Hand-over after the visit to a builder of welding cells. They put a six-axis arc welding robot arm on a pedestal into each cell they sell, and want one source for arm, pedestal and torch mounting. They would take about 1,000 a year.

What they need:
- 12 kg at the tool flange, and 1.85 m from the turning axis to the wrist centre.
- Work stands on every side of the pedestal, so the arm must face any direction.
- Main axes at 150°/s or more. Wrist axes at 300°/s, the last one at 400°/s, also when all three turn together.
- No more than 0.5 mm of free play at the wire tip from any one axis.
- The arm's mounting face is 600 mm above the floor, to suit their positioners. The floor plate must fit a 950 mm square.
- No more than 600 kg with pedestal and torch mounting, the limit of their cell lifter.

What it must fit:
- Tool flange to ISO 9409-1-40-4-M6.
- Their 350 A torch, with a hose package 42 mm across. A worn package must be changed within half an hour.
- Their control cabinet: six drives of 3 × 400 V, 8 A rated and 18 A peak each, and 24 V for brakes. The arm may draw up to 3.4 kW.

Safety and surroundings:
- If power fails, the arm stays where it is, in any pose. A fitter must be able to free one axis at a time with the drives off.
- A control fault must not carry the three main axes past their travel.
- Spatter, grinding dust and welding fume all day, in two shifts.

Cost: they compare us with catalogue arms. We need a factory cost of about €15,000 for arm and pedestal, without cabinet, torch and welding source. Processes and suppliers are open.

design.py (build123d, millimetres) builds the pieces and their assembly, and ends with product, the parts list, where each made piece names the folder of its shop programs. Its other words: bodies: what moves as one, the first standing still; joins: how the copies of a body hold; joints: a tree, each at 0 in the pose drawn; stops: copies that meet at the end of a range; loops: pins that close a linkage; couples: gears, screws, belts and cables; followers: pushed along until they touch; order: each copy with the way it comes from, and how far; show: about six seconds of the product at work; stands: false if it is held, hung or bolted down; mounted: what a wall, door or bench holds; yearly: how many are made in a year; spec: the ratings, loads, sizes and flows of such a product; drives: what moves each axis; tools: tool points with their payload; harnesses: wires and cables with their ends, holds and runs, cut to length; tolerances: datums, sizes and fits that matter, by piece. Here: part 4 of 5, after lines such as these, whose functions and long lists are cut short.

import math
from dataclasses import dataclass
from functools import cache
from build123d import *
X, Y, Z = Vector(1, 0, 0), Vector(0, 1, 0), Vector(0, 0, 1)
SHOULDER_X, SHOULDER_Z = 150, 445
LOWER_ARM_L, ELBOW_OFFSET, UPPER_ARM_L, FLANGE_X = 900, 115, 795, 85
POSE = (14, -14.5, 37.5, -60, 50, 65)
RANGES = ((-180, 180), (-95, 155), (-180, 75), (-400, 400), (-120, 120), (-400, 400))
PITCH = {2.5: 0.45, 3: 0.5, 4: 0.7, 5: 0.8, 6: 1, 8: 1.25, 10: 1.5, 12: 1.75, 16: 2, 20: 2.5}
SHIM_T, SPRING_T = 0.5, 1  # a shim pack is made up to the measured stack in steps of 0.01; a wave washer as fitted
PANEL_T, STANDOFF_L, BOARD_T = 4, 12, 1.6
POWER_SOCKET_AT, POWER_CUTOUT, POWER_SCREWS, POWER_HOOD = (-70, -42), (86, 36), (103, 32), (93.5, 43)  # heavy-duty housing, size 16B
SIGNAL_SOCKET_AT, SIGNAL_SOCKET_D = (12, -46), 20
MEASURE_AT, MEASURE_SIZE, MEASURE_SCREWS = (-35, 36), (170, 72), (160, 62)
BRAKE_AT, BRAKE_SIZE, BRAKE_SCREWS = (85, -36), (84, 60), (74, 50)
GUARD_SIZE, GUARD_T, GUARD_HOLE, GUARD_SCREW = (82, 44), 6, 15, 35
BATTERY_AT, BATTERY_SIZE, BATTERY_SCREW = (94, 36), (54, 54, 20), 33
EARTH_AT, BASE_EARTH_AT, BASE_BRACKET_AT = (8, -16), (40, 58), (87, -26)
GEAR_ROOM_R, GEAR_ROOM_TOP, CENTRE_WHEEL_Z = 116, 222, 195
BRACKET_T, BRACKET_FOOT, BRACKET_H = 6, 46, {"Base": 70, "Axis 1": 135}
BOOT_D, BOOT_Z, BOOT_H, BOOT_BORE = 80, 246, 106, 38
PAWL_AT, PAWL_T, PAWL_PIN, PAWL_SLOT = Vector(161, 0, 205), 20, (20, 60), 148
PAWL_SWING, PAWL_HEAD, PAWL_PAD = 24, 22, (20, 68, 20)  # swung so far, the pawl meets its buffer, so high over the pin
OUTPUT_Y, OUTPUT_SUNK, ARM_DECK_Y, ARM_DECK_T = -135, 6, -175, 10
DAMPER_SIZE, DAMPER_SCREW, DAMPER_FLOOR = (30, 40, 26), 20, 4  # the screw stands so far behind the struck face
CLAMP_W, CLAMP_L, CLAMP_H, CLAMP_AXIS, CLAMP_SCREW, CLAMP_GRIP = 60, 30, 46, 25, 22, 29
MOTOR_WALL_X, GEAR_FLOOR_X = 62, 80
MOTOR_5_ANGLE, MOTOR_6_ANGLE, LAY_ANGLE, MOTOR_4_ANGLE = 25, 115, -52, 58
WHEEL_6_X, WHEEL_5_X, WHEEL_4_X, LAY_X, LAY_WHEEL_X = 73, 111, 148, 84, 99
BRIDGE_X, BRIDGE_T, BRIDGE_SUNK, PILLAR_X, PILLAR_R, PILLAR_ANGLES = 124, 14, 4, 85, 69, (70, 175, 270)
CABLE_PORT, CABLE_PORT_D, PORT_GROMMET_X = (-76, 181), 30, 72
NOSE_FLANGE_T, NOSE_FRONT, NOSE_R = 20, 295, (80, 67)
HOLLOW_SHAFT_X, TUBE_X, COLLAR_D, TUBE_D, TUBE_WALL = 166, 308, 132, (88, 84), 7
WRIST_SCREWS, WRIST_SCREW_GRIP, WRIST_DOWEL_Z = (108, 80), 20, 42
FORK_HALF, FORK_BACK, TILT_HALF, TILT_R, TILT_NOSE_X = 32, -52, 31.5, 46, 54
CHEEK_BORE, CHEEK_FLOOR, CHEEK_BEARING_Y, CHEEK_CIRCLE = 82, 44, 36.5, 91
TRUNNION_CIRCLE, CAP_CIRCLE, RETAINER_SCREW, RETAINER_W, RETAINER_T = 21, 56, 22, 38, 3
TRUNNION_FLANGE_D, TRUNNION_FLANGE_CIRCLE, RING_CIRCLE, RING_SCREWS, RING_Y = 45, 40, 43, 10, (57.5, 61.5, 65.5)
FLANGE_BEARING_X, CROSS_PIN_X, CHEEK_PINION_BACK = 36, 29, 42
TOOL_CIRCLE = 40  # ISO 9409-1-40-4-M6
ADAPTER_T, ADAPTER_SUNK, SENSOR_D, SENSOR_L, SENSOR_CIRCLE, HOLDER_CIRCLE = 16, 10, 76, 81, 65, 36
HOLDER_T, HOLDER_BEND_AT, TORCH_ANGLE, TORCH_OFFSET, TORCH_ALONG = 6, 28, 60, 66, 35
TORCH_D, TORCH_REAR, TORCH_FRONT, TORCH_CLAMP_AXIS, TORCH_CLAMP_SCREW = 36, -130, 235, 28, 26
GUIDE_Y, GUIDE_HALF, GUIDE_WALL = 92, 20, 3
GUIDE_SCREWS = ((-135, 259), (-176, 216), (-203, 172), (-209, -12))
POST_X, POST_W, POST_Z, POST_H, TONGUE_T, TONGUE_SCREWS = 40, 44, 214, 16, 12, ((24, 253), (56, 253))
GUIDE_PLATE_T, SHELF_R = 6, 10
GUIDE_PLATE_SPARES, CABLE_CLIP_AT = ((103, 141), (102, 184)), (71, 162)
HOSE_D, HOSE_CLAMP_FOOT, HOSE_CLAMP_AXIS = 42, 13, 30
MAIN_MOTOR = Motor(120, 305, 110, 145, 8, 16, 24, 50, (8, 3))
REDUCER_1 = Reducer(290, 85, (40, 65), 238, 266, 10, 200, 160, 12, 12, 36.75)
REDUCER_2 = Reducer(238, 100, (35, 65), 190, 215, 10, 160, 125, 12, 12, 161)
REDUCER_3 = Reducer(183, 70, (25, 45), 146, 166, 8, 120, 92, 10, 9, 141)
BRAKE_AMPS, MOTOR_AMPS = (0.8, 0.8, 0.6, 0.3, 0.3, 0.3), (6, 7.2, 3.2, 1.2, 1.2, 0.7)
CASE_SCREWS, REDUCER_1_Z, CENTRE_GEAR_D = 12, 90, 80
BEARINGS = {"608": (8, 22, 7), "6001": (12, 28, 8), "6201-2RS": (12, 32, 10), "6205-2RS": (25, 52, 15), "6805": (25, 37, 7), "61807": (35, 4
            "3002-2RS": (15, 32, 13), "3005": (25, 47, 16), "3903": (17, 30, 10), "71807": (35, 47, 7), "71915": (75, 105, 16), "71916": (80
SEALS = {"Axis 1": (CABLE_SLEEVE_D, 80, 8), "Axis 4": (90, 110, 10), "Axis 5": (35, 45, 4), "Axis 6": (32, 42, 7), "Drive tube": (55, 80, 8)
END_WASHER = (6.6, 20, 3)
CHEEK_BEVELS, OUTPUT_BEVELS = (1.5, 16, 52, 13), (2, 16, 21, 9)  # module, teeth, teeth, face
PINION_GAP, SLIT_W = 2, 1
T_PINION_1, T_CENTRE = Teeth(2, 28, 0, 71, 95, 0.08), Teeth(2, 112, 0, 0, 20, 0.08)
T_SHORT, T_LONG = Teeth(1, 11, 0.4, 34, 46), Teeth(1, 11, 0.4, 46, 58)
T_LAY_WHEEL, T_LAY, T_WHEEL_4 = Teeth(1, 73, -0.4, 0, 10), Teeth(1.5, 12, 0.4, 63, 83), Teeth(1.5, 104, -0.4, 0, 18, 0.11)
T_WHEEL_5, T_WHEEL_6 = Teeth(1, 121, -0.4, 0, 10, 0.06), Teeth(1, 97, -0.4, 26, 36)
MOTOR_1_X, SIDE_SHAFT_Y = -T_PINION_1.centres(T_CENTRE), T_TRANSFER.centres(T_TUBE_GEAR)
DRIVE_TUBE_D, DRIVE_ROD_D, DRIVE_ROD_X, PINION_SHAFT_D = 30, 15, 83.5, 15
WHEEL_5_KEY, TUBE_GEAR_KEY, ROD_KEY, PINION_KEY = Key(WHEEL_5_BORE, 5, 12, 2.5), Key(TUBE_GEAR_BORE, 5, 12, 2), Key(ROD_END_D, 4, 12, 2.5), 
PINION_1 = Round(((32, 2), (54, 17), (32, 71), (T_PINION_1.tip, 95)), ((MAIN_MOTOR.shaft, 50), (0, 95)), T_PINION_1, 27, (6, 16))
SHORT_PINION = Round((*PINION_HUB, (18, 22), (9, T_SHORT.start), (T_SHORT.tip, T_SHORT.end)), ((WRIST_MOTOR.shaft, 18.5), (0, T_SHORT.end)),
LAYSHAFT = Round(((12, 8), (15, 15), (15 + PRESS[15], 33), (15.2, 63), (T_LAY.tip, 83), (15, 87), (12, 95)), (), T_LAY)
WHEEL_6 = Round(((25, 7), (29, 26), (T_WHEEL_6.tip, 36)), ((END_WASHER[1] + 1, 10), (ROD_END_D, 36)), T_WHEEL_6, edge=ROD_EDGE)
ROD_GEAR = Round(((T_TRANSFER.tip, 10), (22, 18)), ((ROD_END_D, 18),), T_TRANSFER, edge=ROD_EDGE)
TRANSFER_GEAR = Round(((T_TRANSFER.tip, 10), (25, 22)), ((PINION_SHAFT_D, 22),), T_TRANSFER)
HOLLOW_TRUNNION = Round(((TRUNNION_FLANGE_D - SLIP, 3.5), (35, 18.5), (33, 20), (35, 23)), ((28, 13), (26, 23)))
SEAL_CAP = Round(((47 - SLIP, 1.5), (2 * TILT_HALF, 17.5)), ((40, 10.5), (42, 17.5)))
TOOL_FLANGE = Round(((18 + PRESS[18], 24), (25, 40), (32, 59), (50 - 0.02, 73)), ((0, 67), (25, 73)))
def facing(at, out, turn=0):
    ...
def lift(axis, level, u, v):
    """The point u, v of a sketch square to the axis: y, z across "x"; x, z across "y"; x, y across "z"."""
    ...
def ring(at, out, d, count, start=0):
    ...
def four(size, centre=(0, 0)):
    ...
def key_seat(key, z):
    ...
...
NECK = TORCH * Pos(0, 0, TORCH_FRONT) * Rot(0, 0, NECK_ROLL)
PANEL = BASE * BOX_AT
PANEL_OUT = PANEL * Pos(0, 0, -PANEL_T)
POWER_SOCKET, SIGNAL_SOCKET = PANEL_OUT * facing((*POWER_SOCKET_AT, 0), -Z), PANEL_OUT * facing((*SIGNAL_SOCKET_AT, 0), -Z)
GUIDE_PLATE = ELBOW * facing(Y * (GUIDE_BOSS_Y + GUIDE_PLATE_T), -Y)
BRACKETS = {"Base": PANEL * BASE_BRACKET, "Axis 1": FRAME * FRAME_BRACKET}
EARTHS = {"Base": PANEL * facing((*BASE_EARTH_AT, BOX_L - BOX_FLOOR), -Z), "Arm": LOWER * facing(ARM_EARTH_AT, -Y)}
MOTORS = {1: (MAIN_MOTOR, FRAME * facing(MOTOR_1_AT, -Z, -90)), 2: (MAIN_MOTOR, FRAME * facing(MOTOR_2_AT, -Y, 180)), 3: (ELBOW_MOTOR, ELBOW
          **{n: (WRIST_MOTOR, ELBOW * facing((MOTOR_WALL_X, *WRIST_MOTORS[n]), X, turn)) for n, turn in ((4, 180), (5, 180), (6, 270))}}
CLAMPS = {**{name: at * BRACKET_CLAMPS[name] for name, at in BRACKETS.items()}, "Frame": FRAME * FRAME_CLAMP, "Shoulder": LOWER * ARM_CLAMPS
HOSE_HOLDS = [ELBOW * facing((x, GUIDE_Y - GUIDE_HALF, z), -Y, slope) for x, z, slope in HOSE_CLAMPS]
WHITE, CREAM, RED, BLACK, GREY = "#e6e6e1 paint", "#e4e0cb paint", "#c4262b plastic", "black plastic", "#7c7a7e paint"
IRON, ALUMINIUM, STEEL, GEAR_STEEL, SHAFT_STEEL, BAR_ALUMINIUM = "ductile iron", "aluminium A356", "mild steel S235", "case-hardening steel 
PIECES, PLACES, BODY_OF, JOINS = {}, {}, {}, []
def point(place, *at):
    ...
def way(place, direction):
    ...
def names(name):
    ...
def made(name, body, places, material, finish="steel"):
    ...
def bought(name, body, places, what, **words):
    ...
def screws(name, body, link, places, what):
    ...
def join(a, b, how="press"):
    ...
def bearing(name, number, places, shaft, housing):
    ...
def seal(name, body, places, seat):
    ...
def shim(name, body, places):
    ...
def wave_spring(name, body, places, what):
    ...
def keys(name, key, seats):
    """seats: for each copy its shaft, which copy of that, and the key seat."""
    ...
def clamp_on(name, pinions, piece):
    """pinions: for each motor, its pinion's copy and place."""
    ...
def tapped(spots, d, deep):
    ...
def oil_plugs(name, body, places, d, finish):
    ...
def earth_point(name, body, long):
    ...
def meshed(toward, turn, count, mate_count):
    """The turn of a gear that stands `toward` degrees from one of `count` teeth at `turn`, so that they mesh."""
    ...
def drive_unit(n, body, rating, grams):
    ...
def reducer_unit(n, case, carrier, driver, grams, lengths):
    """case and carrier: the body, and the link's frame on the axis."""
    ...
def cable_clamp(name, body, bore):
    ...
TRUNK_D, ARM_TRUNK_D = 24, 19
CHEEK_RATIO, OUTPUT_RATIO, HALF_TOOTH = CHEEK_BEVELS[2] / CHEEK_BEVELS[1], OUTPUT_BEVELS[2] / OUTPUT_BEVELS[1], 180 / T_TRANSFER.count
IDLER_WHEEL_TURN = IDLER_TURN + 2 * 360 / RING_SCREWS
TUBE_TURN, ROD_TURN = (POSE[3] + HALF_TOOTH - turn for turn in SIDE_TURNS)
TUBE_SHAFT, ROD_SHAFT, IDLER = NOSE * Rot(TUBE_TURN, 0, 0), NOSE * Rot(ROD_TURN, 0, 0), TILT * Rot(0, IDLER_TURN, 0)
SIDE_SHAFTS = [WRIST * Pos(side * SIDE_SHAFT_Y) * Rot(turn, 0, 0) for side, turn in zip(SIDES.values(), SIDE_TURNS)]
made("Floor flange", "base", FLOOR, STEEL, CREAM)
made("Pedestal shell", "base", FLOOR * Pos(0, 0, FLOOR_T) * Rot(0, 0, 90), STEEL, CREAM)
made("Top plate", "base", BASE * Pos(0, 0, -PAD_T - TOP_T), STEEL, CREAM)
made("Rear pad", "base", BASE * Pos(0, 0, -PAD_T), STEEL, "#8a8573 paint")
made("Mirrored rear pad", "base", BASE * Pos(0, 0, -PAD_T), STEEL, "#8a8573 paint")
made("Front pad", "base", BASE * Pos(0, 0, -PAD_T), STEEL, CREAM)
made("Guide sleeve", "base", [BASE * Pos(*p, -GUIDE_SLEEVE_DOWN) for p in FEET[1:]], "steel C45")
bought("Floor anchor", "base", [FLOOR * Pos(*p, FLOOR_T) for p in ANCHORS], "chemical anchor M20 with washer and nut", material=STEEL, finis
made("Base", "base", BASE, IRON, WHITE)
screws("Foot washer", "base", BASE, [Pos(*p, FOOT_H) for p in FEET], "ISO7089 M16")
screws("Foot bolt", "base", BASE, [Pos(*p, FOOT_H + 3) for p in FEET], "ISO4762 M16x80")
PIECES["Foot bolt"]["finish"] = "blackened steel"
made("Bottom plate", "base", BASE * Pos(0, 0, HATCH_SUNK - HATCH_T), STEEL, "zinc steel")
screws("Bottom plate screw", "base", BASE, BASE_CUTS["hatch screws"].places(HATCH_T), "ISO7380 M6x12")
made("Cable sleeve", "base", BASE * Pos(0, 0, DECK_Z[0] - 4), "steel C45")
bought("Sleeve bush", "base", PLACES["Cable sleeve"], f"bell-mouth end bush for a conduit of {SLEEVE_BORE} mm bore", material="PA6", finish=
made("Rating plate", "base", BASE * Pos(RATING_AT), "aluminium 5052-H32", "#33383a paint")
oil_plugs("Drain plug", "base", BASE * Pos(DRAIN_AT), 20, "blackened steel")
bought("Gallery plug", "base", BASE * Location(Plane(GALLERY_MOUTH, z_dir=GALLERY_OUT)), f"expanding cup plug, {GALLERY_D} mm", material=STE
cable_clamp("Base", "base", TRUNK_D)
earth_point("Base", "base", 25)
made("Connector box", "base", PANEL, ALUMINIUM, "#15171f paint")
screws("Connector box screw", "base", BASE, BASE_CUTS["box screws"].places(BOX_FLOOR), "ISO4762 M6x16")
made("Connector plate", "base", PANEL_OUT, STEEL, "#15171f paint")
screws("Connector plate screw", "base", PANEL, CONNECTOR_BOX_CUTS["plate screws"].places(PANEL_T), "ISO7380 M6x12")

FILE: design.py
screws("Standoff", "base", PANEL_OUT, [Pos(*p, 0) for p in STANDOFFS], f"STANDOFF M3x{STANDOFF_L}")
made("Measurement board", "base", PANEL_OUT * Pos(*MEASURE_AT, STANDOFF_L), "FR4", "green")
made("Brake board", "base", PANEL_OUT * Pos(*BRAKE_AT, STANDOFF_L), "FR4", "green")
screws("Board screw", "base", PANEL_OUT, [Pos(*p, STANDOFF_L + BOARD_T) for p in STANDOFFS], "ISO4762 M3x6")
bought("Button cap", "base", [PANEL_OUT * facing((*p, 0), -Z) for p in BUTTONS], "snap-in sealing cap for a push button, 10 mm", material="silicone", finish="light grey rubber")
made("Button guard", "base", PANEL_OUT * Pos(0, 0, -GUARD_T), STEEL, "#15171f paint")
screws("Guard screw", "base", PLACES["Button guard"][0], BUTTON_GUARD_CUTS["screws"].places(), "ISO7380 M4x10")
bought("Backup battery", "base", PANEL * Pos(*BATTERY_AT, 0), "lithium backup pack 7.2 V 2.6 Ah with fuse and blocking diode", material="ABS", finish="blue plastic", grams=80)
screws("Battery screw", "base", PANEL_OUT, CONNECTOR_PLATE_CUTS["battery threads"].places(4), "ISO7380 M4x8")
bought("Earth lock washer", "base", PANEL * Pos(*EARTH_AT, 0), "serrated lock washer DIN 6798 A 4.3", material="stainless steel 304", finish="steel")
screws("Earth screw", "base", PANEL_OUT, CONNECTOR_PLATE_CUTS["earth thread"].places(0.5), "ISO7380 M4x5")
bought("Power socket", "base", POWER_SOCKET, "heavy-duty bulkhead socket, 40 poles, 500 V 16 A", material="aluminium A380", finish="grey paint", grams=220)
screws("Socket screw", "base", POWER_SOCKET, [Pos(*p, 4) for p in four(POWER_SCREWS)], "ISO4762 M4x8")
bought("Power plug", "base", POWER_SOCKET * Pos(0, 0, 28), "heavy-duty hood plug, 40 poles, with M25 gland", material="aluminium A380", finish="grey paint", grams=300)
SOCKET_THREAD = {"d": SIGNAL_SOCKET_D, "pitch": 1.5}
bought("Signal socket", "base", SIGNAL_SOCKET, "M23 panel socket, 12 poles", material="brass C360", finish="nickel", grams=45, threads=[{"male": True, "from": [0, 0, 0], "to": [0, 0, -14], **SOCKET_THREAD}, {"male": True, "from": [0, 0, 4], "to": [0, 0, 18], **SOCKET_THREAD}])
bought("Signal socket nut", "base", PANEL * Pos(*SIGNAL_SOCKET_AT, 0), "lock nut M20 x 1.5", material="brass C360", finish="nickel", threads=[{"male": False, "from": [0, 0, 0], "to": [0, 0, 4], **SOCKET_THREAD}])
bought("Signal plug", "base", SIGNAL_SOCKET * Pos(0, 0, 6), "M23 cable plug, 12 poles", material="brass C360", finish="nickel", grams=80, threads=[{"male": False, "from": [0, 0, 0], "to": [0, 0, 12], **SOCKET_THREAD}])
join("Standoff", "Connector plate")
join("Button cap", "Connector plate", "snap")
join("Power plug", "Power socket")  # pushed on by hand and held by the socket's locking lever, which isn't drawn

# ---- Frame, axes 1 and 2
SHOULDER_AT = FRAME * Pos(SHOULDER_X, 0, SHOULDER_Z)
made("Frame", "frame", FRAME, IRON, WHITE)
reducer_unit(1, ("frame", FRAME), ("base", BASE), "centre gear", (12500, 15500, 1300), (40, 35))
reducer_unit(2, ("frame", SHOULDER_AT), ("lower arm", LOWER), "rotor 2", (9500, 12200, 400), (45, 45))
drive_unit(1, "frame", "2.5 kW, 8 N m, up to 5000 rpm, 24 V brake 16 N m", (10000, 2800))
drive_unit(2, "frame", "3 kW, 9.5 N m, up to 5000 rpm, 24 V brake 14 N m", (10700, 3100))
made("Centre wheel", "centre gear", FRAME * Pos(0, 0, CENTRE_WHEEL_Z), GEAR_STEEL)
made("Axis 1 pinion", "rotor 1", FRAME * facing(MOTOR_1_AT - Z * PINION_GAP, -Z, 180 / T_PINION_1.count), GEAR_STEEL)
bearing("Centre gear bearing", "61816", FRAME * Pos(0, 0, GEAR_ROOM_TOP), "Reducer 1 input gear", "Frame")
seal("Axis 1", "frame", FRAME * Pos(0, 0, GEAR_ROOM_TOP + 13), "Frame")
made("Cable bracket", "base", BRACKETS["Base"], STEEL, WHITE)
made("Tall cable bracket", "frame", BRACKETS["Axis 1"], STEEL, WHITE)
screws("Base bracket screw", "base", BRACKETS["Base"], BRACKET_FOOT_SCREWS.places(), "ISO7380 M6x25")
screws("Bracket screw with thread lock", "frame", FRAME, FRAME_CUTS["bracket screws"].places(BRACKET_T), "ISO7380 M6x14")
cable_clamp("Axis 1", "frame", TRUNK_D)
cable_clamp("Frame", "frame", ARM_TRUNK_D)
oil_plugs("Fill plug", "frame", FRAME * Pos(FRAME_PLUGS[0]), 20, "blackened steel")
oil_plugs("Level plug", "frame", FRAME * Pos(FRAME_PLUGS[1]), 12, "blackened steel")
oil_plugs("Shoulder plug", "frame", [FRAME * facing(p, Y) for p in SHOULDER_PLUGS], 12, WHITE)
join("Centre wheel", "Reducer 1 input gear")
# The pinions of motors 1, 4, 5 and 6 have slit hubs: they slide onto the plain shafts, and two screws draw each shut.
# Motors 2 and 3 slide into their reducers' input gears, and drive them by keys.
clamp_on("Axis 1 pinion screw", {1: ("Axis 1 pinion", PLACES["Axis 1 pinion"][0])}, PINION_1)
made("Stop pawl", "stop pawl", FRAME * facing(PAWL_AT - X * (PAWL_T / 2), X), "structural steel S355", "zinc steel")
bought("Pawl pin", "frame", FRAME * FRAME_CUTS["pawl pin"].places(-PAWL_PIN[1] - 1)[0], "hardened dowel pin with a thread to draw it by, ISO 8735, {} x {}".format(*PAWL_PIN), material="bearing steel 100Cr6", finish="steel")
bought("Pawl buffer", "frame", FRAME * Pos(PAWL_AT + Z * PAWL_HEAD), "polyurethane buffer strip {} x {} x {}, 95 Shore A".format(*PAWL_PAD), material="TPU", finish="#d6d6d0 plastic")
bought("Cable boot", "frame", FRAME * Pos(0, 0, BOOT_Z), f"split cable boot, {BOOT_D} mm, for a {TRUNK_D} mm bundle", material="rubber CR", finish="light grey rubber")
screws("Eye screw", "frame", FRAME, FRAME_CUTS["eye screw"].places(), "ISO4762 M8x10")
for name in ("Eye screw", "Motor 1 screw", "Motor 2 screw"):
    PIECES[name]["finish"] = WHITE
join("Pawl pin", "Frame")
join("Pawl buffer", "Frame", "glue")
join("Cable boot", "Frame", "glue")

# ---- Lower arm
made("Lower arm", "lower arm", LOWER, IRON, WHITE)
bought("Stop buffer", "lower arm", [LOWER * p for p in DAMPERS], "polyurethane block buffer {} x {} x {}, 95 Shore A".format(*DAMPER_SIZE), material="TPU", finish="#d6d6d0 plastic")
screws("Buffer screw", "lower arm", LOWER, [p * Pos(-DAMPER_SCREW, 0, DAMPER_FLOOR) for p in DAMPERS], "ISO4762 M6x16")
cable_clamp("Shoulder", "lower arm", ARM_TRUNK_D)
cable_clamp("Elbow", "lower arm", ARM_TRUNK_D)
earth_point("Arm", "lower arm", 10)

# ---- Arm housing, axis 3 and the wrist's motors
# The gear case and the wrist each have their own oil, with a plug to fill and one to drain; the transfer gears between them run in grease.
made("Arm housing", "arm housing", ELBOW, ALUMINIUM, WHITE)
made("Nose", "arm housing", NOSE, ALUMINIUM, WHITE)
made("Elbow cover", "arm housing", ELBOW, "PC-ABS V0", "#e6e6e1 plastic")
screws("Cover washer", "arm housing", ELBOW, ELBOW_COVER_CUTS["side screws"].places(), "ISO7089 M5")
screws("Cover side screw", "arm housing", ELBOW, ELBOW_COVER_CUTS["side screws"].places(1), "ISO7380 M5x16")
PIECES["Cover side screw"]["finish"] = "zinc steel"
screws("Cover ear screw", "arm housing", ELBOW, ELBOW_COVER_CUTS["ear screws"].places(), "ISO7380 M5x12")
screws("Nose screw", "arm housing", ELBOW, ARM_HOUSING_CUTS["nose screws"].places(NOSE_FLANGE_T), "ISO4762 M8x35")
screws("Nose dowel", "arm housing", ELBOW, ARM_HOUSING_CUTS["nose dowels"].places(-10), "ISO2338 6x20")
oil_plugs("Elbow plug", "arm housing", ELBOW * facing(ELBOW_PLUG, X), 12, "blackened steel")
oil_plugs("Nose plug", "arm housing", NOSE * facing(NOSE_PLUG_AT, X), 12, "blackened steel")
bought("Port grommet", "arm housing", ELBOW * facing((PORT_GROMMET_X, *CABLE_PORT), X), f"split sealing insert, {CABLE_PORT_D} mm, for a {ARM_TRUNK_D} mm bundle", material="rubber NBR", finish="black rubber")
oil_plugs("Reducer 3 plug", "arm housing", [ELBOW * facing(p, Y) for p in REDUCER_3_PLUGS], 10, "blackened steel")
reducer_unit(3, ("arm housing", ELBOW), ("lower arm", LOWER * Pos(0, 0, LOWER_ARM_L)), "rotor 3", (3900, 4700, 300), (35, 40))
drive_unit(3, "arm housing", "1.3 kW, 4 N m, up to 5000 rpm, 24 V brake 8 N m", (4900, 1300))
drive_unit(4, "arm housing", "400 W, 1.27 N m, up to 5000 rpm, 24 V brake 1.5 N m", (1350, 350))
drive_unit(5, "arm housing", "400 W, 1.27 N m, up to 5000 rpm, 24 V brake 2 N m", (1350, 350))
drive_unit(6, "arm housing", "200 W, 0.64 N m, up to 5000 rpm, 24 V brake 0.9 N m", (1150, 250))
cable_clamp("Housing", "arm housing", ARM_TRUNK_D)
made("Pillar", "arm housing", [ELBOW * facing((PILLAR_X - 3, *p), X) for p in PILLARS], "free-cutting steel 11SMnPb30")
made("Bearing bridge", "arm housing", ELBOW * facing(X * BRIDGE_X, X), BAR_ALUMINIUM, "aluminium")
BRIDGE = PLACES["Bearing bridge"][0]
screws("Bridge screw", "arm housing", BRIDGE, BEARING_BRIDGE_CUTS["screws"].places(), "ISO4762 M6x65")
made("Axis 6 wheel", "wheel 6", ROD_SHAFT * facing(X * WHEEL_6_X, X), GEAR_STEEL)
made("Axis 5 wheel", "wheel 5", TUBE_SHAFT * facing(X * WHEEL_5_X, X), GEAR_STEEL)
made("Layshaft", "layshaft", ELBOW * facing((LAY_X, *LAY), X, meshed(LAY_ANGLE, POSE[3], T_WHEEL_4.count, T_LAY.count)), GEAR_STEEL)
made("Lay wheel", "layshaft", ELBOW * facing((LAY_WHEEL_X, *LAY), X), GEAR_STEEL)
PINION_TURNS = {4: meshed(MOTOR_4_ANGLE, 0, T_LAY_WHEEL.count, T_SHORT.count), 5: meshed(MOTOR_5_ANGLE, TUBE_TURN, T_WHEEL_5.count, T_LONG.count), 6: meshed(MOTOR_6_ANGLE, ROD_TURN, T_WHEEL_6.count, T_SHORT.count)}
PINIONS = {n: ELBOW * facing((MOTOR_WALL_X + PINION_GAP, *WRIST_MOTORS[n]), X, turn) for n, turn in PINION_TURNS.items()}
made("Short pinion", ["rotor 4", "rotor 6"], [PINIONS[4], PINIONS[6]], GEAR_STEEL)
made("Long pinion", "rotor 5", PINIONS[5], GEAR_STEEL)
PINION_COPIES = dict(zip(PINIONS, ("Short pinion-1", "Long pinion", "Short pinion-2")))
clamp_on("Pinion screw", {n: (PINION_COPIES[n], at) for n, at in PINIONS.items()}, SHORT_PINION)
bearing("Wheel 6 bearing", "6805", NOSE * facing(X * WHEEL_6_X, X), "Axis 6 wheel", "Arm housing")
bearing("Wheel 5 bearing", "61807", NOSE * facing(X * (BRIDGE_X + BRIDGE_LIP), X), "Axis 5 wheel", "Bearing bridge")
bearing("Long pinion bearing", "608", BRIDGE * Pos(*WRIST_MOTORS[5], BRIDGE_LIP), "Long pinion", "Bearing bridge")
made("Wheel retainer", "arm housing", BRIDGE * Pos(0, 0, BRIDGE_T), "stainless steel 304")
screws("Wheel retainer screw", "arm housing", BRIDGE, BEARING_BRIDGE_CUTS["retainer screws"].places(RETAINER_T), "ISO7380 M4x10")
wave_spring("Layshaft", "arm housing", ELBOW * facing((LAY_X, *LAY), -X), "wave spring washer for a ball bearing, {} x {}, 3 mm free")
bearing("Layshaft rear bearing", "6001", ELBOW * facing((LAY_X, *LAY), X), "Layshaft", "Arm housing")
bearing("Layshaft front bearing", "6001", ELBOW * facing((LAY_X + LAYSHAFT.long, *LAY), -X), "Layshaft", "Nose")
for pair in (("Nose dowel", "Arm housing"), ("Lay wheel", "Layshaft"), ("Port grommet", "Arm housing")):
    join(*pair)

# ---- Upper arm, axis 4
# The two bearings of axis 4 stand back to back; the shim under the wheel sets their preload.
# Drive tube and drive rod each run in two bearings: one at the wheel, and one whose outer ring floats at the wrist's end.
# All that sits on them lies against a shoulder. The rod's long wave spring takes up 2 mm either way in the length of the arm.
HOLLOW_AT = TUBE * facing(X * HOLLOW_SHAFT_X, X)
made("Hollow shaft", "upper arm", HOLLOW_AT, SHAFT_STEEL, WHITE)
made("Axis 4 wheel", "upper arm", TUBE * facing(X * WHEEL_4_X, X), GEAR_STEEL)
made("Arm tube", "upper arm", TUBE, ALUMINIUM, WHITE)
made("Wrist housing", "upper arm", WRIST, ALUMINIUM, WHITE)
screws("Wheel screw", "upper arm", HOLLOW_AT, HOLLOW_SHAFT_CUTS["wheel screws"].places(4), "ISO4762 M5x12")
screws("Tube screw", "upper arm", TUBE, ARM_TUBE_CUTS["shaft screws"].places(5.5), "ISO4762 M6x16")
screws("Wrist screw", "upper arm", WRIST, WRIST_HOUSING_CUTS["tube screws"].places(WRIST_SCREW_GRIP), "ISO4762 M8x35")
screws("Wrist dowel", "upper arm", TUBE, ARM_TUBE_CUTS["wrist dowels"].places(-10), "ISO2338 6x20")
screws("Tube dowel", "upper arm", TUBE, ARM_TUBE_CUTS["shaft dowel"].places(-10), "ISO2338 6x16")
made("Drive tube", "drive tube", TUBE_SHAFT * facing(X * WHEEL_5_X, X), "steel C45")
made("Drive rod", "drive rod", ROD_SHAFT * facing(X * DRIVE_ROD_X, X), "hardened shaft steel")
made("Shaft collar", "drive tube", TUBE_SHAFT * facing(X * (BRIDGE_X + BRIDGE_T), X), "steel C45")
made("Tube gear", "drive tube", TUBE_SHAFT * facing(X * TRANSFER_FLOOR, X), GEAR_STEEL)
bearing("Axis 4 rear bearing", "71915", NOSE * facing(X * REAR_BEARING_X, X), "Hollow shaft", "Nose")
bearing("Axis 4 front bearing", "71916", NOSE * facing(X * FRONT_BEARING_X, X), "Hollow shaft", "Nose")
bearing("Drive tube bearing", "6205-2RS", TUBE * facing(X * TRANSFER_FLOOR, -X), "Drive tube", "Arm tube")
shim("Axis 4", "upper arm", TUBE * facing(X * REAR_BEARING_X, -X))
seal("Axis 4", "arm housing", NOSE * facing(X * (NOSE_FRONT - 11), X), "Nose")
seal("Drive tube", "upper arm", PLACES["Axis 4 wheel"], "Axis 4 wheel")
seal("Drive rod", "drive tube", PLACES["Drive tube"], "Drive tube")
for pair in (("Wrist dowel", "Arm tube"), ("Tube dowel", "Arm tube"), ("Shaft collar", "Drive tube"), ("Tube gear", "Drive tube")):
    join(*pair)

# ---- Wrist, axes 5 and 6
# Every bevel gear has a shim that sets it along its axis, until its mesh has 0.02 of backlash.
# The hubs on the pinion shafts and the drive rod are pushed on cold over tight keys and clamped by end screws, so they come off to change a shim.
SIDE_BODIES = ["side shaft 5", "side shaft 6"]
PINION_BODIES = [*SIDE_BODIES, "idler shaft"]


def beside(x, out=-X):
    return [shaft * facing(X * x, out) for shaft in SIDE_SHAFTS]


def in_cheeks(y):
    return [WRIST * facing(out * y, out) for out in SIDES.values()]


def on_idler(y):
    return IDLER * facing(-Y * y, -Y)


def bevel(name, body, places, pair, large, end=0):
    threads = {"threads": tapped([Z * end], 6, -END_THREAD)} if end else {}
    bought(name, body, places, f"bevel {'wheel' if large else 'pinion shaft'} of a lapped gear set, module {pair[0]}, {pair[1 + large]} teeth, case-hardened and ground", material=GEAR_STEEL, finish="steel", **threads)


bevel("Cheek bevel pinion", SIDE_BODIES, beside(0), CHEEK_BEVELS, False, SIDE_SHAFT_END)
bevel("Cheek bevel wheel", ["tilt", "idler wheel"], [TILT * Rot(0, turn, 0) * facing(out * SIDE_SHAFT_Y, out) for out, turn in zip(SIDES.values(), (0, IDLER_WHEEL_TURN))], CHEEK_BEVELS, True)
bevel("Output bevel pinion", "idler shaft", on_idler(0), OUTPUT_BEVELS, False, IDLER_SHAFT_END)
bevel("Output bevel wheel", "flange", SPINDLE * facing((0, 0, 0), X), OUTPUT_BEVELS, True)
made("Bearing spacer", SIDE_BODIES, beside(SPACER_X), "steel C45")
made("Gear spacer", SIDE_BODIES, beside(RETAINER_X), "steel C45")

made("Transfer gear", SIDE_BODIES, [beside(TRANSFER_X - TRANSFER_GEAR.long, X)[0], beside(TRANSFER_X)[1]], GEAR_STEEL)
made("Rod gear", "drive rod", ROD_SHAFT * facing(X * (UPPER_ARM_L + ROD_BEARING_X - ROD_GEAR.long), X), GEAR_STEEL)
SHAFT_ENDS = [*beside(TRANSFER_X - TRANSFER_GEAR.long), on_idler(IDLER_END_Y)]
ROD_ENDS = [ROD_SHAFT * facing(X * (WHEEL_6_X + WHEEL_6.inside[0][1]), -X), ROD_SHAFT * facing(X * (UPPER_ARM_L + ROD_END_X), X)]
bought("End washer", PINION_BODIES + ["drive rod"] * 2, SHAFT_ENDS + ROD_ENDS, "hardened washer, {} x {} x {}, 45 HRC".format(*END_WASHER), material="steel C45", finish="steel")
bought("Rod screw", "drive rod", [at * Pos(0, 0, END_WASHER[2]) for at in ROD_ENDS], "ISO4762 M6x12")
bought("End screw", PINION_BODIES, [at * Pos(0, 0, END_WASHER[2]) for at in SHAFT_ENDS], "ISO4762 M6x16")
made("Bearing retainer", "upper arm", [WRIST * facing(X * RETAINER_X + side * SIDE_SHAFT_Y, -X) for side in SIDES.values()], "stainless steel 304")
screws("Retainer screw", "upper arm", WRIST, WRIST_HOUSING_CUTS["retainer screws"].places(RETAINER_T), "ISO7380 M4x10")
made("Wrist cover", "upper arm", in_cheeks(COVER_Y), "steel C45", WHITE)
for side in SIDES:
    screws(f"Wrist cover screw {side}", "upper arm", WRIST, WRIST_HOUSING_CUTS[f"{side} cover screws"].places(4), "ISO10642 M3x10")
for face, out in FACES.items():
    oil_plugs(f"Cheek plug {face}", "upper arm", [WRIST * facing(p, out) for p in CHEEK_PLUGS[face]], 10, WHITE)
made("Tilt housing", "tilt", TILT, IRON, WHITE)
oil_plugs("Tilt plug", "tilt", TILT * facing(TILT_PLUG_AT, -X), 10, WHITE)
made("Drive trunnion", "tilt", TILT * facing(Y * DRIVE_TRUNNION_Y, Y), SHAFT_STEEL)
made("Hollow trunnion", "tilt", TILT * facing(-Y * HOLLOW_TRUNNION_Y, -Y), SHAFT_STEEL)
screws("Trunnion screw", "tilt", PLACES["Drive trunnion"][0], DRIVE_TRUNNION_CUTS["screws"].places(), "ISO4762 M6x30")
screws("Trunnion flange screw", "tilt", TILT, TILT_HOUSING_CUTS["flange screws"].places(HOLLOW_TRUNNION.outside[0][1]), "ISO4762 M2.5x8")
bought("Trunnion circlip", "tilt", PLACES["Hollow trunnion"][0] * Pos(0, 0, HOLLOW_TRUNNION.outside[1][1]), "circlip DIN 471, 35 x 1.5", material="spring steel", finish="blackened steel", flexible=True)
made("Idler hub", "idler wheel", on_idler(IDLER_HUB_Y), SHAFT_STEEL)
for side, hub, cuts in (("left", "Drive trunnion", DRIVE_TRUNNION_CUTS), ("right", "Idler hub", IDLER_HUB_CUTS)):
    screws(f"Cheek wheel screw {side}", BODY_OF[f"{hub}-1"], PLACES[hub][0], cuts["wheel screws"].places(RING_Y[1] - RING_Y[0]), "ISO4762 M4x10")
made("Seal cap", "tilt", TILT * facing(X * (TILT_NOSE_X - SEAL_CAP.outside[0][1]), X), BAR_ALUMINIUM, WHITE)
screws("Seal cap screw", "tilt", TILT, TILT_HOUSING_CUTS["cap screws"].places(10), "ISO4762 M3x16")
made("Tool flange", "flange", TOOL * Pos(0, 0, -TOOL_FLANGE.long), SHAFT_STEEL)
screws("Cross pin", "flange", SPINDLE, [facing((CROSS_PIN_X, -15, 0), Y)], "ISO2338 4x30")
keys("Key", WHEEL_5_KEY, [("Drive tube", 0, seat) for seat in DRIVE_TUBE_CUTS.values()])
keys("Rod key", ROD_KEY, [("Drive rod", 0, seat) for seat in DRIVE_ROD_CUTS.values()])
keys("Pinion key", PINION_KEY, [*[("Cheek bevel pinion", k, key_seat(PINION_KEY, SIDE_KEY_AT)) for k in (0, 1)], ("Output bevel pinion", 0, key_seat(PINION_KEY, IDLER_KEY_AT))])
bearing("Side shaft rear bearing", "3002-2RS", beside(SIDE_BEARING_X), "Cheek bevel pinion", "Wrist housing")
bearing("Side shaft front bearing", "NA4902", beside(-CHEEK_PINION_BACK), "Cheek bevel pinion", "Wrist housing")
bearing("Drive rod bearing", "6201-2RS", WRIST * facing(X * ROD_BEARING_X, X), "Drive rod", "Wrist housing")
bearing("Axis 5 left bearing", "71807", in_cheeks(CHEEK_BEARING_Y)[0], "Drive trunnion", "Wrist housing")
bearing("Axis 5 right bearing", "71807", in_cheeks(CHEEK_BEARING_Y)[1], "Hollow trunnion", "Wrist housing")
bearing("Idler pinion bearing", "NA4902", on_idler(HOLLOW_TRUNNION_Y), "Output bevel pinion", "Hollow trunnion")
bearing("Idler hub bearing", "3903", in_cheeks(COVER_Y)[1], "Wrist cover-2", "Idler hub")
bearing("Axis 6 bearing", "3005", TILT * facing(X * FLANGE_BEARING_X, X), "Tool flange", "Tilt housing")
shim("Pinion", PINION_BODIES, [*beside(SIDE_BEARING_X, X), on_idler(IDLER_HUB_Y - SHIM_T)])
shim("Axis 5", "tilt", in_cheeks(CHEEK_BEARING_Y + BEARINGS["71807"][2]))
shim("Idler", "upper arm", in_cheeks(COVER_Y + BEARINGS["3903"][2])[1])
shim("Axis 6", "tilt", [TILT * facing(X * x, X) for x in (FLANGE_BEARING_X - SHIM_T, FLANGE_BEARING_X + BEARINGS["3005"][2])])
wave_spring("Drive rod", "upper arm", WRIST * facing(X * ROD_SEAT_X, -X), "crest-to-crest wave spring with shim ends, {} x {}, 25 mm free, 100 N at {} mm")
seal("Side shaft", "upper arm", beside(SPACER_X - 2), "Wrist housing")
# The seals of axis 5 go in through a tapered sleeve that stands in the bearing's seat.
seal("Axis 5", "upper arm", [p * Rot(180, 0, 0) for p in in_cheeks(FORK_HALF + SEALS["Axis 5"][2])], "Wrist housing")
seal("Axis 6", "tilt", TILT * facing(X * (TILT_NOSE_X + 9), X), "Seal cap")
join("Output bevel wheel", "Tool flange")
join("Cross pin", "Tool flange")
join("Trunnion circlip", "Hollow trunnion", "snap")

# ---- Torch
# The laminate has no thread, and the screws through it are tightened as class 4.8.
made("Insulating adapter", "flange", TOOL * Pos(0, 0, -4), "phenolic laminate", "#3a2a20 plastic")
bought("Adapter washer", "flange", [PLACES["Insulating adapter"][0] * p for p in ADAPTER_CUTS["screws"].places()], "washer ISO 7093, 6.4 x 18 x 1.6", material=STEEL, finish="zinc steel")
screws("Adapter screw", "flange", PLACES["Insulating adapter"][0], ADAPTER_CUTS["screws"].places(1.6), "ISO4762 M6x16")
screws("Flange pin", "flange", TOOL, [Pos(TOOL_CIRCLE / 2, 0, -7)], "ISO2338 6x20")
bought("Collision sensor", "flange", TOOL * Pos(0, 0, ADAPTER_T), "torch collision sensor with 24 V break contact", material=BAR_ALUMINIUM, finish="#1d2230 paint", grams=750, threads=tapped(ring(Z * SENSOR_L, Z, HOLDER_CIRCLE, 4, 45), 6, -12))
screws("Sensor screw", "flange", TOOL, [Pos(p) for p in ring(Z * (ADAPTER_T + 8), Z, SENSOR_CIRCLE, 4)], "ISO4762 M5x30")
screws("Sensor washer", "flange", TOOL, [facing(p, -Z) for p in ring((0, 0, 0), Z, SENSOR_CIRCLE, 4)], "ISO7089 M5")
screws("Sensor nut", "flange", TOOL, [facing(p, -Z) for p in ring(-Z, Z, SENSOR_CIRCLE, 4)], "ISO4032 M5")
made("Torch holder", "flange", HOLDER, STEEL, "#1d2230 paint")
screws("Holder screw", "flange", HOLDER, [Pos(p) for p in ring(Z * HOLDER_T, Z, HOLDER_CIRCLE, 4, 45)], "ISO4762 M6x16")
bought("Torch clamp", "flange", HOLDER * TORCH_CLAMP, f"two-piece aluminium torch clamp, {TORCH_D} mm", material=BAR_ALUMINIUM, finish="aluminium")
screws("Torch clamp screw", "flange", HOLDER, TORCH_HOLDER_CUTS["clamp threads"].places(CLAMP_GRIP), "ISO4762 M6x35")
bought("Torch body", "flange", TORCH, "water-cooled MIG/MAG robot torch body, 350 A, with kink guard and neck nut", material="PA6-GF30", finish="#20242c plastic", grams=900)
bought("Torch neck", "flange", NECK, "45 degree swan neck, 350 A", material="copper", finish="nickel", grams=330,
       threads=[{"male": False, "d": 6, "pitch": PITCH[6], "from": point(NECK_END, 0, 0, 20), "to": point(NECK_END, 0, 0, 10)}])
bought("Contact tip", "flange", NECK * NECK_END * Pos(0, 0, 20), "contact tip for 1.2 mm wire", material="copper", finish="copper",
       threads=[{"male": True, "d": 6, "pitch": PITCH[6], "from": [0, 0, 0], "to": [0, 0, -8]}])
bought("Gas nozzle", "flange", NECK * NECK_END, "push-on gas nozzle, 16 mm", material="copper", finish="nickel")
join("Flange pin", "Tool flange")
join("Torch neck", "Torch body")  # plugged in and held by the body's nut
join("Gas nozzle", "Torch neck")  # pushed on by hand over a spring ring
join("Torch body", "Torch clamp", "clamp")

# ---- Hose guide
GUIDE = ELBOW * Pos(0, GUIDE_Y, 0)
made("Guide plate", "arm housing", GUIDE_PLATE, "structural steel S355", GREY)
screws("Guide plate screw with thread lock", "arm housing", ELBOW, ARM_HOUSING_CUTS["guide screws"].places(GUIDE_PLATE_T), "ISO4762 M8x20")
PIECES["Guide plate screw with thread lock"]["finish"] = "zinc steel"
bought("Cable clip", "arm housing", GUIDE_PLATE * facing((*CABLE_CLIP_AT, 0), -Z), "self-adhesive cable clip", material="PA6", finish=BLACK)
join("Cable clip", "Guide plate", "glue")
made("Guide post", "arm housing", GUIDE * Pos(POST_X, 0, POST_Z), BAR_ALUMINIUM, "#26282c paint")
screws("Post screw", "arm housing", GUIDE_PLATE, GUIDE_PLATE_CUTS["post screws"].places(), "ISO10642 M5x16")
made("Outer guide shell", "arm housing", GUIDE, "PA6-GF30", RED)
made("Inner guide shell", "arm housing", GUIDE, "PA6-GF30", RED)
screws("Shell screw", "arm housing", GUIDE, [facing(lift("y", GUIDE_HALF, *p), Y) for p in GUIDE_SCREWS + TONGUE_SCREWS], "TAPPING 4.2x35")
bought("Hose clamp", "arm housing", HOSE_HOLDS, f"hinged hose clamp, {HOSE_D} mm, with M6 foot", material="PA6", finish=BLACK, threads=tapped([Vector(0, 0, 0)], 6, 10))
bought("Hose clamp screw", "arm housing", [p * facing(-Z * GUIDE_WALL, -Z) for p in HOSE_HOLDS], "ISO7380 M6x12")


# ==== Joints

def hinge(name, on, moves, place, axis, **words):
    return {"name": name, "type": "hinge", "on": on, "moves": moves, "at": point(place), "axis": way(place, axis), **words}


def couple(follows, drive, ratio, follower, driver, **words):
    return {"follows": follows, "drive": drive, "ratio": ratio, "between": [names(follower)[0], names(driver)[0]], **words}


LINKS = ("base", "frame", "lower arm", "arm housing", "upper arm", "tilt", "flange")
AXES = ((FRAME * Pos(0, 0, REDUCER_1_Z + 45), Z), (LOWER * Pos(0, OUTPUT_Y + 50, 0), Y), (ELBOW * Pos(0, OUTPUT_Y + 35, 0), Y), (NOSE * Pos(FRONT_BEARING_X, 0, 0), X), (WRIST, Y), (TILT * Pos(FLANGE_BEARING_X, 0, 0), X))
# The torch hose allows one turn round the arm: the controller gives a wrist axis its whole range only once the other two are unwound.
UNWOUND = {n: {"after": {f"axis {other}": 0 for other in MOTORS if other != n}} for n in WRIST_MOTORS}
JOINTS = [
    *[hinge(f"axis {k + 1}", LINKS[k], LINKS[k + 1], *AXES[k], range=[end - POSE[k] for end in RANGES[k]], **UNWOUND.get(k + 1, {})) for k in range(6)],
    hinge("stop pawl", "frame", "stop pawl", FRAME * Pos(PAWL_AT), X, range=[-PAWL_SWING, PAWL_SWING], holds_by="load"),
    hinge("centre gear", "frame", "centre gear", FRAME * Pos(0, 0, GEAR_ROOM_TOP), Z),
    *[hinge(f"rotor {n}", BODY_OF[f"Motor {n} stator-1"], f"rotor {n}", at, Z) for n, (motor, at) in MOTORS.items()],
    hinge("layshaft", "arm housing", "layshaft", PLACES["Layshaft"][0], Z),
    hinge("wheel 5", "arm housing", "wheel 5", PLACES["Axis 5 wheel"][0], Z),
    hinge("wheel 6", "arm housing", "wheel 6", PLACES["Axis 6 wheel"][0], Z),
    hinge("drive tube", "upper arm", "drive tube", PLACES["Tube gear"][0], Z),
    hinge("drive rod", "upper arm", "drive rod", WRIST * Pos(ROD_BEARING_X, 0, 0), X),
    *[hinge(body, "upper arm", body, at, Z) for body, at in zip(SIDE_BODIES, beside(SIDE_BEARING_X, X))],
    hinge("idler wheel", "upper arm", "idler wheel", WRIST * Pos(0, -COVER_Y, 0), Y),
    hinge("idler shaft", "tilt", "idler shaft", WRIST * Pos(0, -TILT_HALF, 0), Y),
]
STOPS = [{"joint": "stop pawl", "at": side * PAWL_SWING, "between": ["Stop pawl-1", "Pawl buffer-1"]} for side in (-1, 1)]
FOLLOWERS = [{"joint": "stop pawl", "between": ["Stop pawl-1", "Base-1"], "pushed": True}]
COUPLES = [
    couple("centre gear", "axis 1", REDUCER_1.ratio, "Reducer 1 input gear", "Reducer 1 carrier", unit=True),
    couple("rotor 1", "centre gear", T_CENTRE.count / T_PINION_1.count, "Axis 1 pinion", "Centre wheel"),
    couple("rotor 2", "axis 2", -REDUCER_2.ratio, "Reducer 2 input gear", "Reducer 2 carrier", unit=True),
    couple("rotor 3", "axis 3", REDUCER_3.ratio, "Reducer 3 input gear", "Reducer 3 carrier", unit=True),
    couple("layshaft", "axis 4", -T_WHEEL_4.count / T_LAY.count, "Layshaft", "Axis 4 wheel"),
    couple("rotor 4", "layshaft", -T_LAY_WHEEL.count / T_SHORT.count, "Short pinion-1", "Lay wheel"),
    couple("side shaft 5", "axis 5", CHEEK_RATIO, "Cheek bevel pinion-1", "Cheek bevel wheel-1"),
    couple("drive tube", "side shaft 5", -1, "Tube gear", "Transfer gear-1"),
    couple("rotor 5", "wheel 5", -T_WHEEL_5.count / T_LONG.count, "Long pinion", "Axis 5 wheel"),
    couple("idler shaft", "axis 6", OUTPUT_RATIO, "Output bevel pinion", "Output bevel wheel"),
    couple("side shaft 6", "idler wheel", -CHEEK_RATIO, "Cheek bevel pinion-2", "Cheek bevel wheel-2"),
    couple("drive rod", "side shaft 6", -1, "Rod gear", "Transfer gear-2"),
    couple("rotor 6", "wheel 6", -T_WHEEL_6.count / T_SHORT.count, "Short pinion-2", "Axis 6 wheel"),
]

# Each key ties a wheel that runs in one link to a shaft that runs in the next, so motors 5 and 6 also turn with the axes before theirs.
LOOPS = [{"between": [wheel, BODY_OF[names(name)[k]]], "at": point(PLACES[name][k], key.wide / 2, 0, 0), "type": "slot", "axis": way(PLACES[name][k], X), "along": way(PLACES[name][k], Z)}
         for wheel, name, k, key in (("wheel 5", "Key", 0, WHEEL_5_KEY), ("wheel 6", "Rod key", 0, ROD_KEY), ("idler wheel", "Pinion key", 2, PINION_KEY))]
# Rated and peak N m, and degrees a second: the motor times its ratio, less the gears' loss; on axis 6, what the output bevels bear.
RATINGS = ((900, 2200, 175), (1250, 2800, 175), (460, 1200, 175), (58, 110, 360), (40, 80, 360), (18, 36, 500))
DRIVES = [{"joint": f"axis {n}", "by": [f"Motor {n} stator-1", f"Motor {n} rotor-1"], "rated": rated, "peak": peak, "speed": speed, "brake": True, **({"with": f"axis {n - 1}"} if n > 4 else {})}
          for n, (rated, peak, speed) in enumerate(RATINGS, 1)]


# ==== Order of assembly

def put(what, link=None, direction=None, travel=60):
    copies = [n for name in (what if isinstance(what, list) else [what]) for n in names(name)]
    return {"put": copies, **({"from": way(link, direction), "travel": travel} if link else {})}


def from_beside(name, link, direction, lift_by):
    """Each copy is brought in from the side, toward the link's axis, and then goes down into its hole."""
    along, steps = Vector(way(link, direction)), []
    for copy, place in zip(names(name), PLACES[name]):
        off = place.position - link.position
        steps.append({"put": [copy], "path": [list(along * lift_by), list((off - along * off.dot(along)).normalized() * 150)]})
    return steps


def rings(name, copy=None):
    return [f"{name} {side} ring" + (f"-{copy}" if copy else "") for side in ("inner", "outer")]


def group(name, *steps):
    return {"group": name, "steps": list(steps)}


def fit_motor(n):
    motor, at = MOTORS[n]
    fastened = from_beside(f"Motor {n} screw", at, -Z, 200) if motor is MAIN_MOTOR else [put(f"Motor {n} screw", at, -Z, 330)]
    return [put(f"@motor {n}" if n not in (2, 3) else [f"Motor {n} stator", f"Motor {n} rotor"], at, -Z, 260), *fastened]


def motor_with_pinion(n, pinion, at):
    clamp_screws = [copy for name in ("Axis 1 pinion screw", "Pinion screw") for copy in names(name) if BODY_OF[copy] == f"rotor {n}"]
    return group(f"motor {n}", put([f"Motor {n} stator", f"Motor {n} rotor"]), put(pinion, at, Z), put(clamp_screws, at, X))


def fit_key(name, k, along=0):
    """It goes sideways into its seat; along: how far it first comes along the shaft."""
    at = PLACES[name][k - 1]
    return {"put": [f"{name}-{k}"], "path": [list(Vector(way(at, X)) * 3.1), list(Vector(way(at, Z)) * along)]} if along else put(f"{name}-{k}", at, X)


def reducer_parts(n):
    return [f"Reducer {n} {part}" for part in ("case", "carrier", "input gear")]


def fit_clamp(name):
    return [put(f"{name} cable clamp", CLAMPS[name], Z, 80), put(f"{name} clamp screw", CLAMPS[name], Z, 80)]


ORDER = [
    put("Floor flange"), put("Pedestal shell", BASE, Z), put("Top plate", BASE, Z), put(["Rear pad", "Mirrored rear pad", "Front pad"], BASE, Z), put("Floor anchor", BASE, Z), put("Guide sleeve", BASE, Z),
    group("reducer 1", put(reducer_parts(1)), put("Centre wheel", FRAME, Z)),
    group("turntable", put("Frame"), put("Pawl buffer", FRAME, -Z, 110), put("Stop pawl", FRAME, -Z, 100), put("Pawl pin", FRAME, X, 140), put("Eye screw", FRAME, Y),
          put("Axis 1 seal", FRAME, -Z, 110), put(rings("Centre gear bearing"), FRAME, -Z, 100), put("@reducer 1", FRAME, -Z, 100), put("Reducer 1 case screw", FRAME, -Z, 100)),
    group("base", put("Base"), put("Gallery plug", BASE, GALLERY_OUT, 20), put("@turntable", BASE, Z, 120), put("Reducer 1 carrier screw", BASE, -Z, 130), put("Cable sleeve", BASE, -Z, 270), put("Sleeve bush", BASE, -Z, 120),
          put("Bottom plate", BASE, -Z), put("Bottom plate screw", BASE, -Z), put(["Rating plate", "Drain plug", "Fill plug", "Level plug"], BASE, Z, 20)),
    put("@base", BASE, Z), *from_beside("Foot washer", BASE, Z, 10), *from_beside("Foot bolt", BASE, Z, 85),
    *[group(f"{name} bracket", put(copy), *fit_clamp(name)) for name, copy in zip(BRACKETS, ("Cable bracket", "Tall cable bracket"))],
    {"put": ["@Axis 1 bracket"], "path": [[0, 0, 8], list(Vector(way(FRAME, Y)) * 120)]}, put("Bracket screw with thread lock", FRAME, Z, 30),
    put(reducer_parts(2), FRAME, -Y, 180), put("Reducer 2 case screw", FRAME, -Y, 130), put("Shoulder plug", FRAME, Y),
    motor_with_pinion(1, "Axis 1 pinion", PLACES["Axis 1 pinion"][0]), *fit_motor(1), *fit_motor(2),
    group("lower arm", put("Lower arm"), put("Stop buffer", LOWER, Y), put("Buffer screw", LOWER, Y)),
    put("@lower arm", LOWER, -Y, 100), put("Reducer 2 carrier screw", LOWER, -Y, 120),
    *fit_clamp("Frame"), *fit_clamp("Shoulder"), *fit_clamp("Elbow"), put("Arm earth washer", LOWER, -Y), put("Arm earth screw", LOWER, -Y),

    group("layshaft", put("Layshaft"), put("Lay wheel", ELBOW, -X)),
    *[motor_with_pinion(n, PINION_COPIES[n], at) for n, at in PINIONS.items()],
    group("drive rod", put("Drive rod"), fit_key("Rod key", 1), *[put(what, TUBE, -X) for what in ("Axis 6 wheel", "End washer-4", "Rod screw-1")]),
    group("bridge", put("Bearing bridge"), *[put(what, ELBOW, X) for what in (rings("Wheel 5 bearing"), rings("Long pinion bearing"), "Wheel retainer", "Wheel retainer screw")], put("Axis 5 wheel", TUBE, -X)),
    group("drive tube", put("Drive tube"), put("Shaft collar", TUBE, -X), fit_key("Key", 1), put("@bridge", TUBE, -X),
          put(rings("Drive tube bearing"), TUBE, X), fit_key("Key", 2), put("Tube gear", TUBE, X), put("Drive rod seal", TUBE, -X)),
    group("arm housing", put("Arm housing"),
          *[put(what, ELBOW, X, 110) for what in (rings("Wheel 6 bearing"), "Layshaft wave spring", rings("Layshaft rear bearing"), "@layshaft", "Pillar", "Nose dowel", "Elbow plug", "@drive rod")],
          put("@drive tube", ELBOW, X, 600), put("Bridge screw", ELBOW, X, 110),
          put("Reducer 3 plug", ELBOW, Y, 210),
          *fit_motor(4), *fit_motor(5), *fit_motor(6), put(reducer_parts(3), ELBOW, -Y, 140), put("Reducer 3 case screw", ELBOW, -Y, 120), *fit_motor(3)),
    put("@arm housing", ELBOW, Y, 100), put("Reducer 3 carrier screw", LOWER, -Y, 120), *fit_clamp("Housing"),

    group("tube", put("Arm tube"), put("Tube dowel", TUBE, -X), put("Hollow shaft", TUBE, -X), put("Tube screw", TUBE, -X, 160), put("Wrist dowel", TUBE, X)),
    group("tubular shaft unit", put("Nose"), put("Nose plug", NOSE, X), put(rings("Axis 4 front bearing"), NOSE, X), put("Axis 4 seal", NOSE, X), put("@tube", NOSE, X, 200),
          *[put(what, NOSE, -X, 90) for what in (rings("Axis 4 rear bearing"), rings("Layshaft front bearing"), "Axis 4 shim", "Axis 4 wheel", "Wheel screw", "Drive tube seal")]),
    put("@tubular shaft unit", NOSE, X, 560), *from_beside("Nose screw", NOSE, X, 65),
    fit_key("Rod key", 2, 40), *[put(what, TUBE, X) for what in ("Rod gear", rings("Drive rod bearing"), "End washer-5", "Rod screw-2")],

    *[group(body, put(f"Cheek bevel pinion-{k}"), put(rings("Side shaft front bearing", k), WRIST, -X, 110)) for k, body in enumerate(SIDE_BODIES, 1)],
    group("spindle", put("Seal cap"), put("Axis 6 seal", TILT, X), put("Tool flange", TILT, X, 80), *[put(what, TILT, -X) for what in ("Axis 6 shim-2", rings("Axis 6 bearing"), "Axis 6 shim-1", "Output bevel wheel")],
          put("Cross pin", SPINDLE, Y)),
    group("tilt", put("Tilt housing"), put("Tilt plug", TILT, -X), put("@spindle", TILT, X), put("Seal cap screw", TILT, X)),
    group("idler", put("Hollow trunnion"), put(rings("Idler pinion bearing"), TILT, Y), put("Output bevel pinion", TILT, Y), put("Pinion shim-3", TILT, -Y), fit_key("Pinion key", 3, 40)),
    group("idler wheel", put("Idler hub"), *[put(what, WRIST, -Y) for what in ("Cheek bevel wheel-2", "Cheek wheel screw right")]),
    group("drive trunnion", put("Drive trunnion"), put("Cheek bevel wheel-1", WRIST, Y), put("Cheek wheel screw left", WRIST, Y), put("Axis 5 shim-1", WRIST, -Y)),
    group("right cover", put("Wrist cover-2"), put("Idler shim", WRIST, Y)),
    group("wrist", put("Wrist housing"), *[put(f"@{body}", WRIST, -X, 110) for body in SIDE_BODIES],
          *[put(what, WRIST, -X, 110) for what in ("Side shaft seal", "Bearing spacer", ["Pinion shim-1", "Pinion shim-2"], rings("Side shaft rear bearing", 1), rings("Side shaft rear bearing", 2),
                                                   "Bearing retainer", "Retainer screw", "Gear spacer", "Drive rod wave spring")],
          fit_key("Pinion key", 1), fit_key("Pinion key", 2), *[put(names(what)[:2], WRIST, -X) for what in ("Transfer gear", "End washer", "End screw")],
          put("@tilt", WRIST, X, 110),
          *[put(what, WRIST, Y) for what in ("Axis 5 seal-1", rings("Axis 5 left bearing"), "@drive trunnion", "Trunnion screw", "Wrist cover-1", "Wrist cover screw left")],
          *[put(what, WRIST, -Y, 70) for what in ("@idler", "Trunnion flange screw", "Axis 5 seal-2", rings("Axis 5 right bearing"), "Axis 5 shim-2", "Trunnion circlip", "@idler wheel", "End washer-3",
                                                  "End screw-3", rings("Idler hub bearing"), "@right cover", "Wrist cover screw right")],
          *[put(f"Cheek plug {face}", WRIST, out) for face, out in FACES.items()]),
    put("@wrist", TUBE, X), *from_beside("Wrist screw", TUBE, -X, 45),

    put("Connector box", BASE, -X), put("Connector box screw", BASE, -X, 150), put("@Base bracket", BASE, -X, 200),
    *[put(what, BASE, -X, 150) for what in ("Base bracket screw", "Base earth washer", "Base earth screw")],
    {"put": ["Cable boot-1"], "in_place": "opened"}, put("Port grommet", ELBOW, X, 70),
    group("connector plate", put("Connector plate"), put("Standoff", PANEL, -Z), put("Button cap", PANEL, -Z), put("Button guard", PANEL, -Z), put("Guard screw", PANEL, -Z),
          put("Power socket", PANEL, -Z), put("Socket screw", PANEL, -Z), put("Signal socket", PANEL, -Z),
          put("Signal socket nut", PANEL, Z), put(["Measurement board", "Brake board", "Backup battery", "Earth lock washer"], PANEL, Z), put(["Board screw", "Battery screw", "Earth screw"], PANEL, Z)),
    put("@connector plate", PANEL, -Z), put("Connector plate screw", PANEL, -Z), put(["Power plug", "Signal plug"], PANEL, -Z),
    put("Elbow cover", ELBOW, -X, 220), put("Cover washer", ELBOW, Y), put("Cover side screw", ELBOW, Y), put("Cover ear screw", ELBOW, -X),

    put("Flange pin", TOOL, Z), put("Insulating adapter", TOOL, Z), put("Adapter washer", TOOL, Z), put("Adapter screw", TOOL, Z), put("Collision sensor", TOOL, Z), put("Sensor screw", TOOL, Z, 110),
    *from_beside("Sensor washer", TOOL, -Z, 7), *from_beside("Sensor nut", TOOL, -Z, 7), put("Torch holder", TOOL, Z), put("Holder screw", TOOL, Z),
    group("torch", put("Torch body"), put("Torch clamp", TORCH, -Z, 160), put("Torch neck", NECK, Z), put("Contact tip", NECK * NECK_END, Z), put("Gas nozzle", NECK * NECK_END, Z, 90)),
    put("@torch", HOLDER * TORCH_CLAMP, Z), put("Torch clamp screw", HOLDER * TORCH_CLAMP, Z, 80),
    group("inner shell", put("Inner guide shell"), put("Hose clamp", ELBOW, -Y), put("Hose clamp screw", ELBOW, Y)),
    group("hose guide", put("Guide plate"), put("Guide post", ELBOW, Z), put("Post screw", ELBOW, -Z), put("@inner shell", ELBOW, -Y), put("Outer guide shell", ELBOW, Y), put("Shell screw", ELBOW, Y)),
    put("@hose guide", ELBOW, Y, 120), put("Guide plate screw with thread lock", ELBOW, Y), put("Cable clip", ELBOW, Y),
]

MOVES = (((8, -14, 4, 0, -15, 0), 0.8), ((70, 35, -25, 60, -125, -65), 1.8), ((0, 0, -12, 0, 0, 0), 1.8), ((0, 4, 10, -8, -6, 12), 2))
SHOW = [{"move": {f"axis {n}": angle for n, angle in enumerate(angles, 1)}, "seconds": seconds, "steady": angles == MOVES[-1][0]} for angles, seconds in MOVES]


# ==== Wiring
# The controller stands in a cabinet of its own; its stop circuit cuts the drives and drops the brakes.
#   Drives    six inverters, 3 x 400 V, 8 A rated and 18 A peak at most: power socket 1 to 18, to pins 1 to 3 of each motor
#   Earth     power socket 19 to 24 to pin 4 of each motor, 25 to the connector plate, 29 to box and base, and 30 to the lower arm
#   Brakes    24 V, 3.1 A, fused 5 A, live only while the controller's two contactors close both poles: power socket 27 and 28, brake board, pins 5 and 6 of each motor
#   Service   24 V from a floating supply of its own, fused 2 A, live only while the controller's key switch is on: power socket 26 to the release buttons,
#             and back by 31, which no contactor opens
#   Position  24 V, 0.4 A, fused 1 A, and RS-422: signal socket, measurement board, three thin screened pairs to each resolver; their screens lie on pins 4 and 8, earthed at both ends
#   Backup    7.2 V battery to the measurement board, for the turn counters
#   Torch     350 A, gas and wire from the welding source through the hose; the collision sensor's contact lies in the stop circuit

def spot(link, at, direction, word="along", **words):
    return {"at": point(link, *at), word: way(link, direction), **words}


def led(link, *points):
    return [point(link, *p) for p in points]


PHASE_MM2 = (1.5, 1.5, 0.75, 0.5, 0.5, 0.5)
ENDS = {"power": spot(POWER_SOCKET, (0, 0, -10), -Z, "out", on="Connector plate-1", drawn="Power socket-1", by="heavy-duty 40", amps=16, row=way(POWER_SOCKET, X)),
        "earth": spot(PANEL, (*EARTH_AT, 0), -X, "out", on="Earth screw-1", by="ring M4", row=way(PANEL, Z)),
        "base earth": spot(EARTHS["Base"], (0, 0, 0), -X, "out", on="Base earth screw-1", by="ring M6", row=way(EARTHS["Base"], Z)),
        "arm earth": spot(EARTHS["Arm"], (0, 0, 0), (0, 1, 0.5), "out", on="Arm earth screw-1", by="ring M6", row=way(EARTHS["Arm"], Z)),
        "brake supply": {"board": "Brake board-1", "ref": "J1"}, "brakes": {"board": "Brake board-1", "ref": "J2"}}
WIRES = [*[["PE", f"power.{pin}", f"{end}.1", "1.5 mm2 flex green-yellow"] for pin, end in ((25, "earth"), (29, "base earth"), (30, "arm earth"))],
         ["SERVICE", "power.26", "brake supply.1", "0.75 mm2 white", max(BRAKE_AMPS)], ["GND", "power.31", "brake supply.4", "0.75 mm2 violet", max(BRAKE_AMPS)],
         ["RELEASE", "power.27", "brake supply.2", "0.75 mm2 red", sum(BRAKE_AMPS)], ["GND", "power.28", "brake supply.3", "0.75 mm2 blue", sum(BRAKE_AMPS)]]
RESOLVER_CABLES = []
for n, (motor, at) in MOTORS.items():
    mouths, out = motor_sockets(motor)
    for end, mouth, plug in zip(("motor", "resolver"), mouths, ("M17 6", "M12 8") if motor is MAIN_MOTOR else ("M12 power 6", "M8 8")):
        ENDS[f"{end} {n}"] = spot(at, mouth, out, "out", on=f"Motor {n} stator-1", by=plug, row=way(at, Y), keyed="numbered sleeve and length of the branch")
    ENDS[f"input {n}"] = {"board": "Measurement board-1", "ref": f"J{n}", "keyed": "numbered sleeve"}
    size = f"{PHASE_MM2[n - 1]} mm2 flex 600 V"
    WIRES += [[f"{phase}{n}", f"power.{3 * n - 3 + k}", f"motor {n}.{k}", f"{size} {colour}", MOTOR_AMPS[n - 1]] for k, phase, colour in zip((1, 2, 3), "UVW", ("brown", "black", "grey"))]
    WIRES += [["PE", f"power.{18 + n}", f"motor {n}.4", f"{size} green-yellow"], [f"BRAKE{n}", f"brakes.{n}", f"motor {n}.5", "0.5 mm2 flex red", BRAKE_AMPS[n - 1]],
              ["GND", f"brakes.{n + 6}", f"motor {n}.6", "0.5 mm2 flex blue", BRAKE_AMPS[n - 1]]]
    for pin, (plus, minus, *colours) in enumerate((("EXCP", "EXCN", "white", "brown"), (f"SINP{n}", f"SINN{n}", "green", "yellow"), (f"COSP{n}", f"COSN{n}", "grey", "pink")), 1):
        cores = zip((plus, minus, "SHIELD"), (pin, pin + 4, 4 if pin == 1 else 8), (*colours, "bare"))
        RESOLVER_CABLES.append({"kind": "2x0.14 screened torsion robot cable, twisted pair, ETFE", "d": 2.4, "from": f"input {n}", "to": f"resolver {n}",
                                "cores": [[net, str(k), str(k), colour, 0.01] for net, k, colour in cores]})


def sleeved(colour, *via):
    return {"via": list(via), "cover": f"{colour} sleeve"}


MAIN_BRANCHES = {"motor 1": (275, (-18, 40, 440), (-55, 72, 415), (-100, 85, 425)), "resolver 1": (315, (-14, 48, 435), (-55, 85, 400), (-120, 92, 410)),
                 "motor 2": (255, (3, 45, 440), (25, 95, 412), (60, 140, 415)), "resolver 2": (270, (0, 42, 448), (22, 95, 435), (58, 140, 450))}

ELBOW_BRANCHES = {"motor 3": (295, (-35, -62, 135), (-62, -22, 80), (-64, 15, 10)), "resolver 3": (270, (-30, -62, 130), (-56, -12, 85), (-64, 25, 32)),
                  "motor 4": (235, (-42, -62, 135), (-75, -10, 90)), "resolver 4": (240, (-50, -64, 135), (-85, -10, 100)),
                  "motor 5": (220, (-60, -68, 150), (-92, -25, 135), (-80, 20, 133)), "resolver 5": (225, (-60, -70, 160), (-94, -30, 153), (-82, 20, 153)),
                  "motor 6": (180, (-20, -66, 135), (-35, -40, 108), (-62, -15, 120)), "resolver 6": (245, (-25, -76, 145), (-42, -62, 112), (-66, -38, 118))}
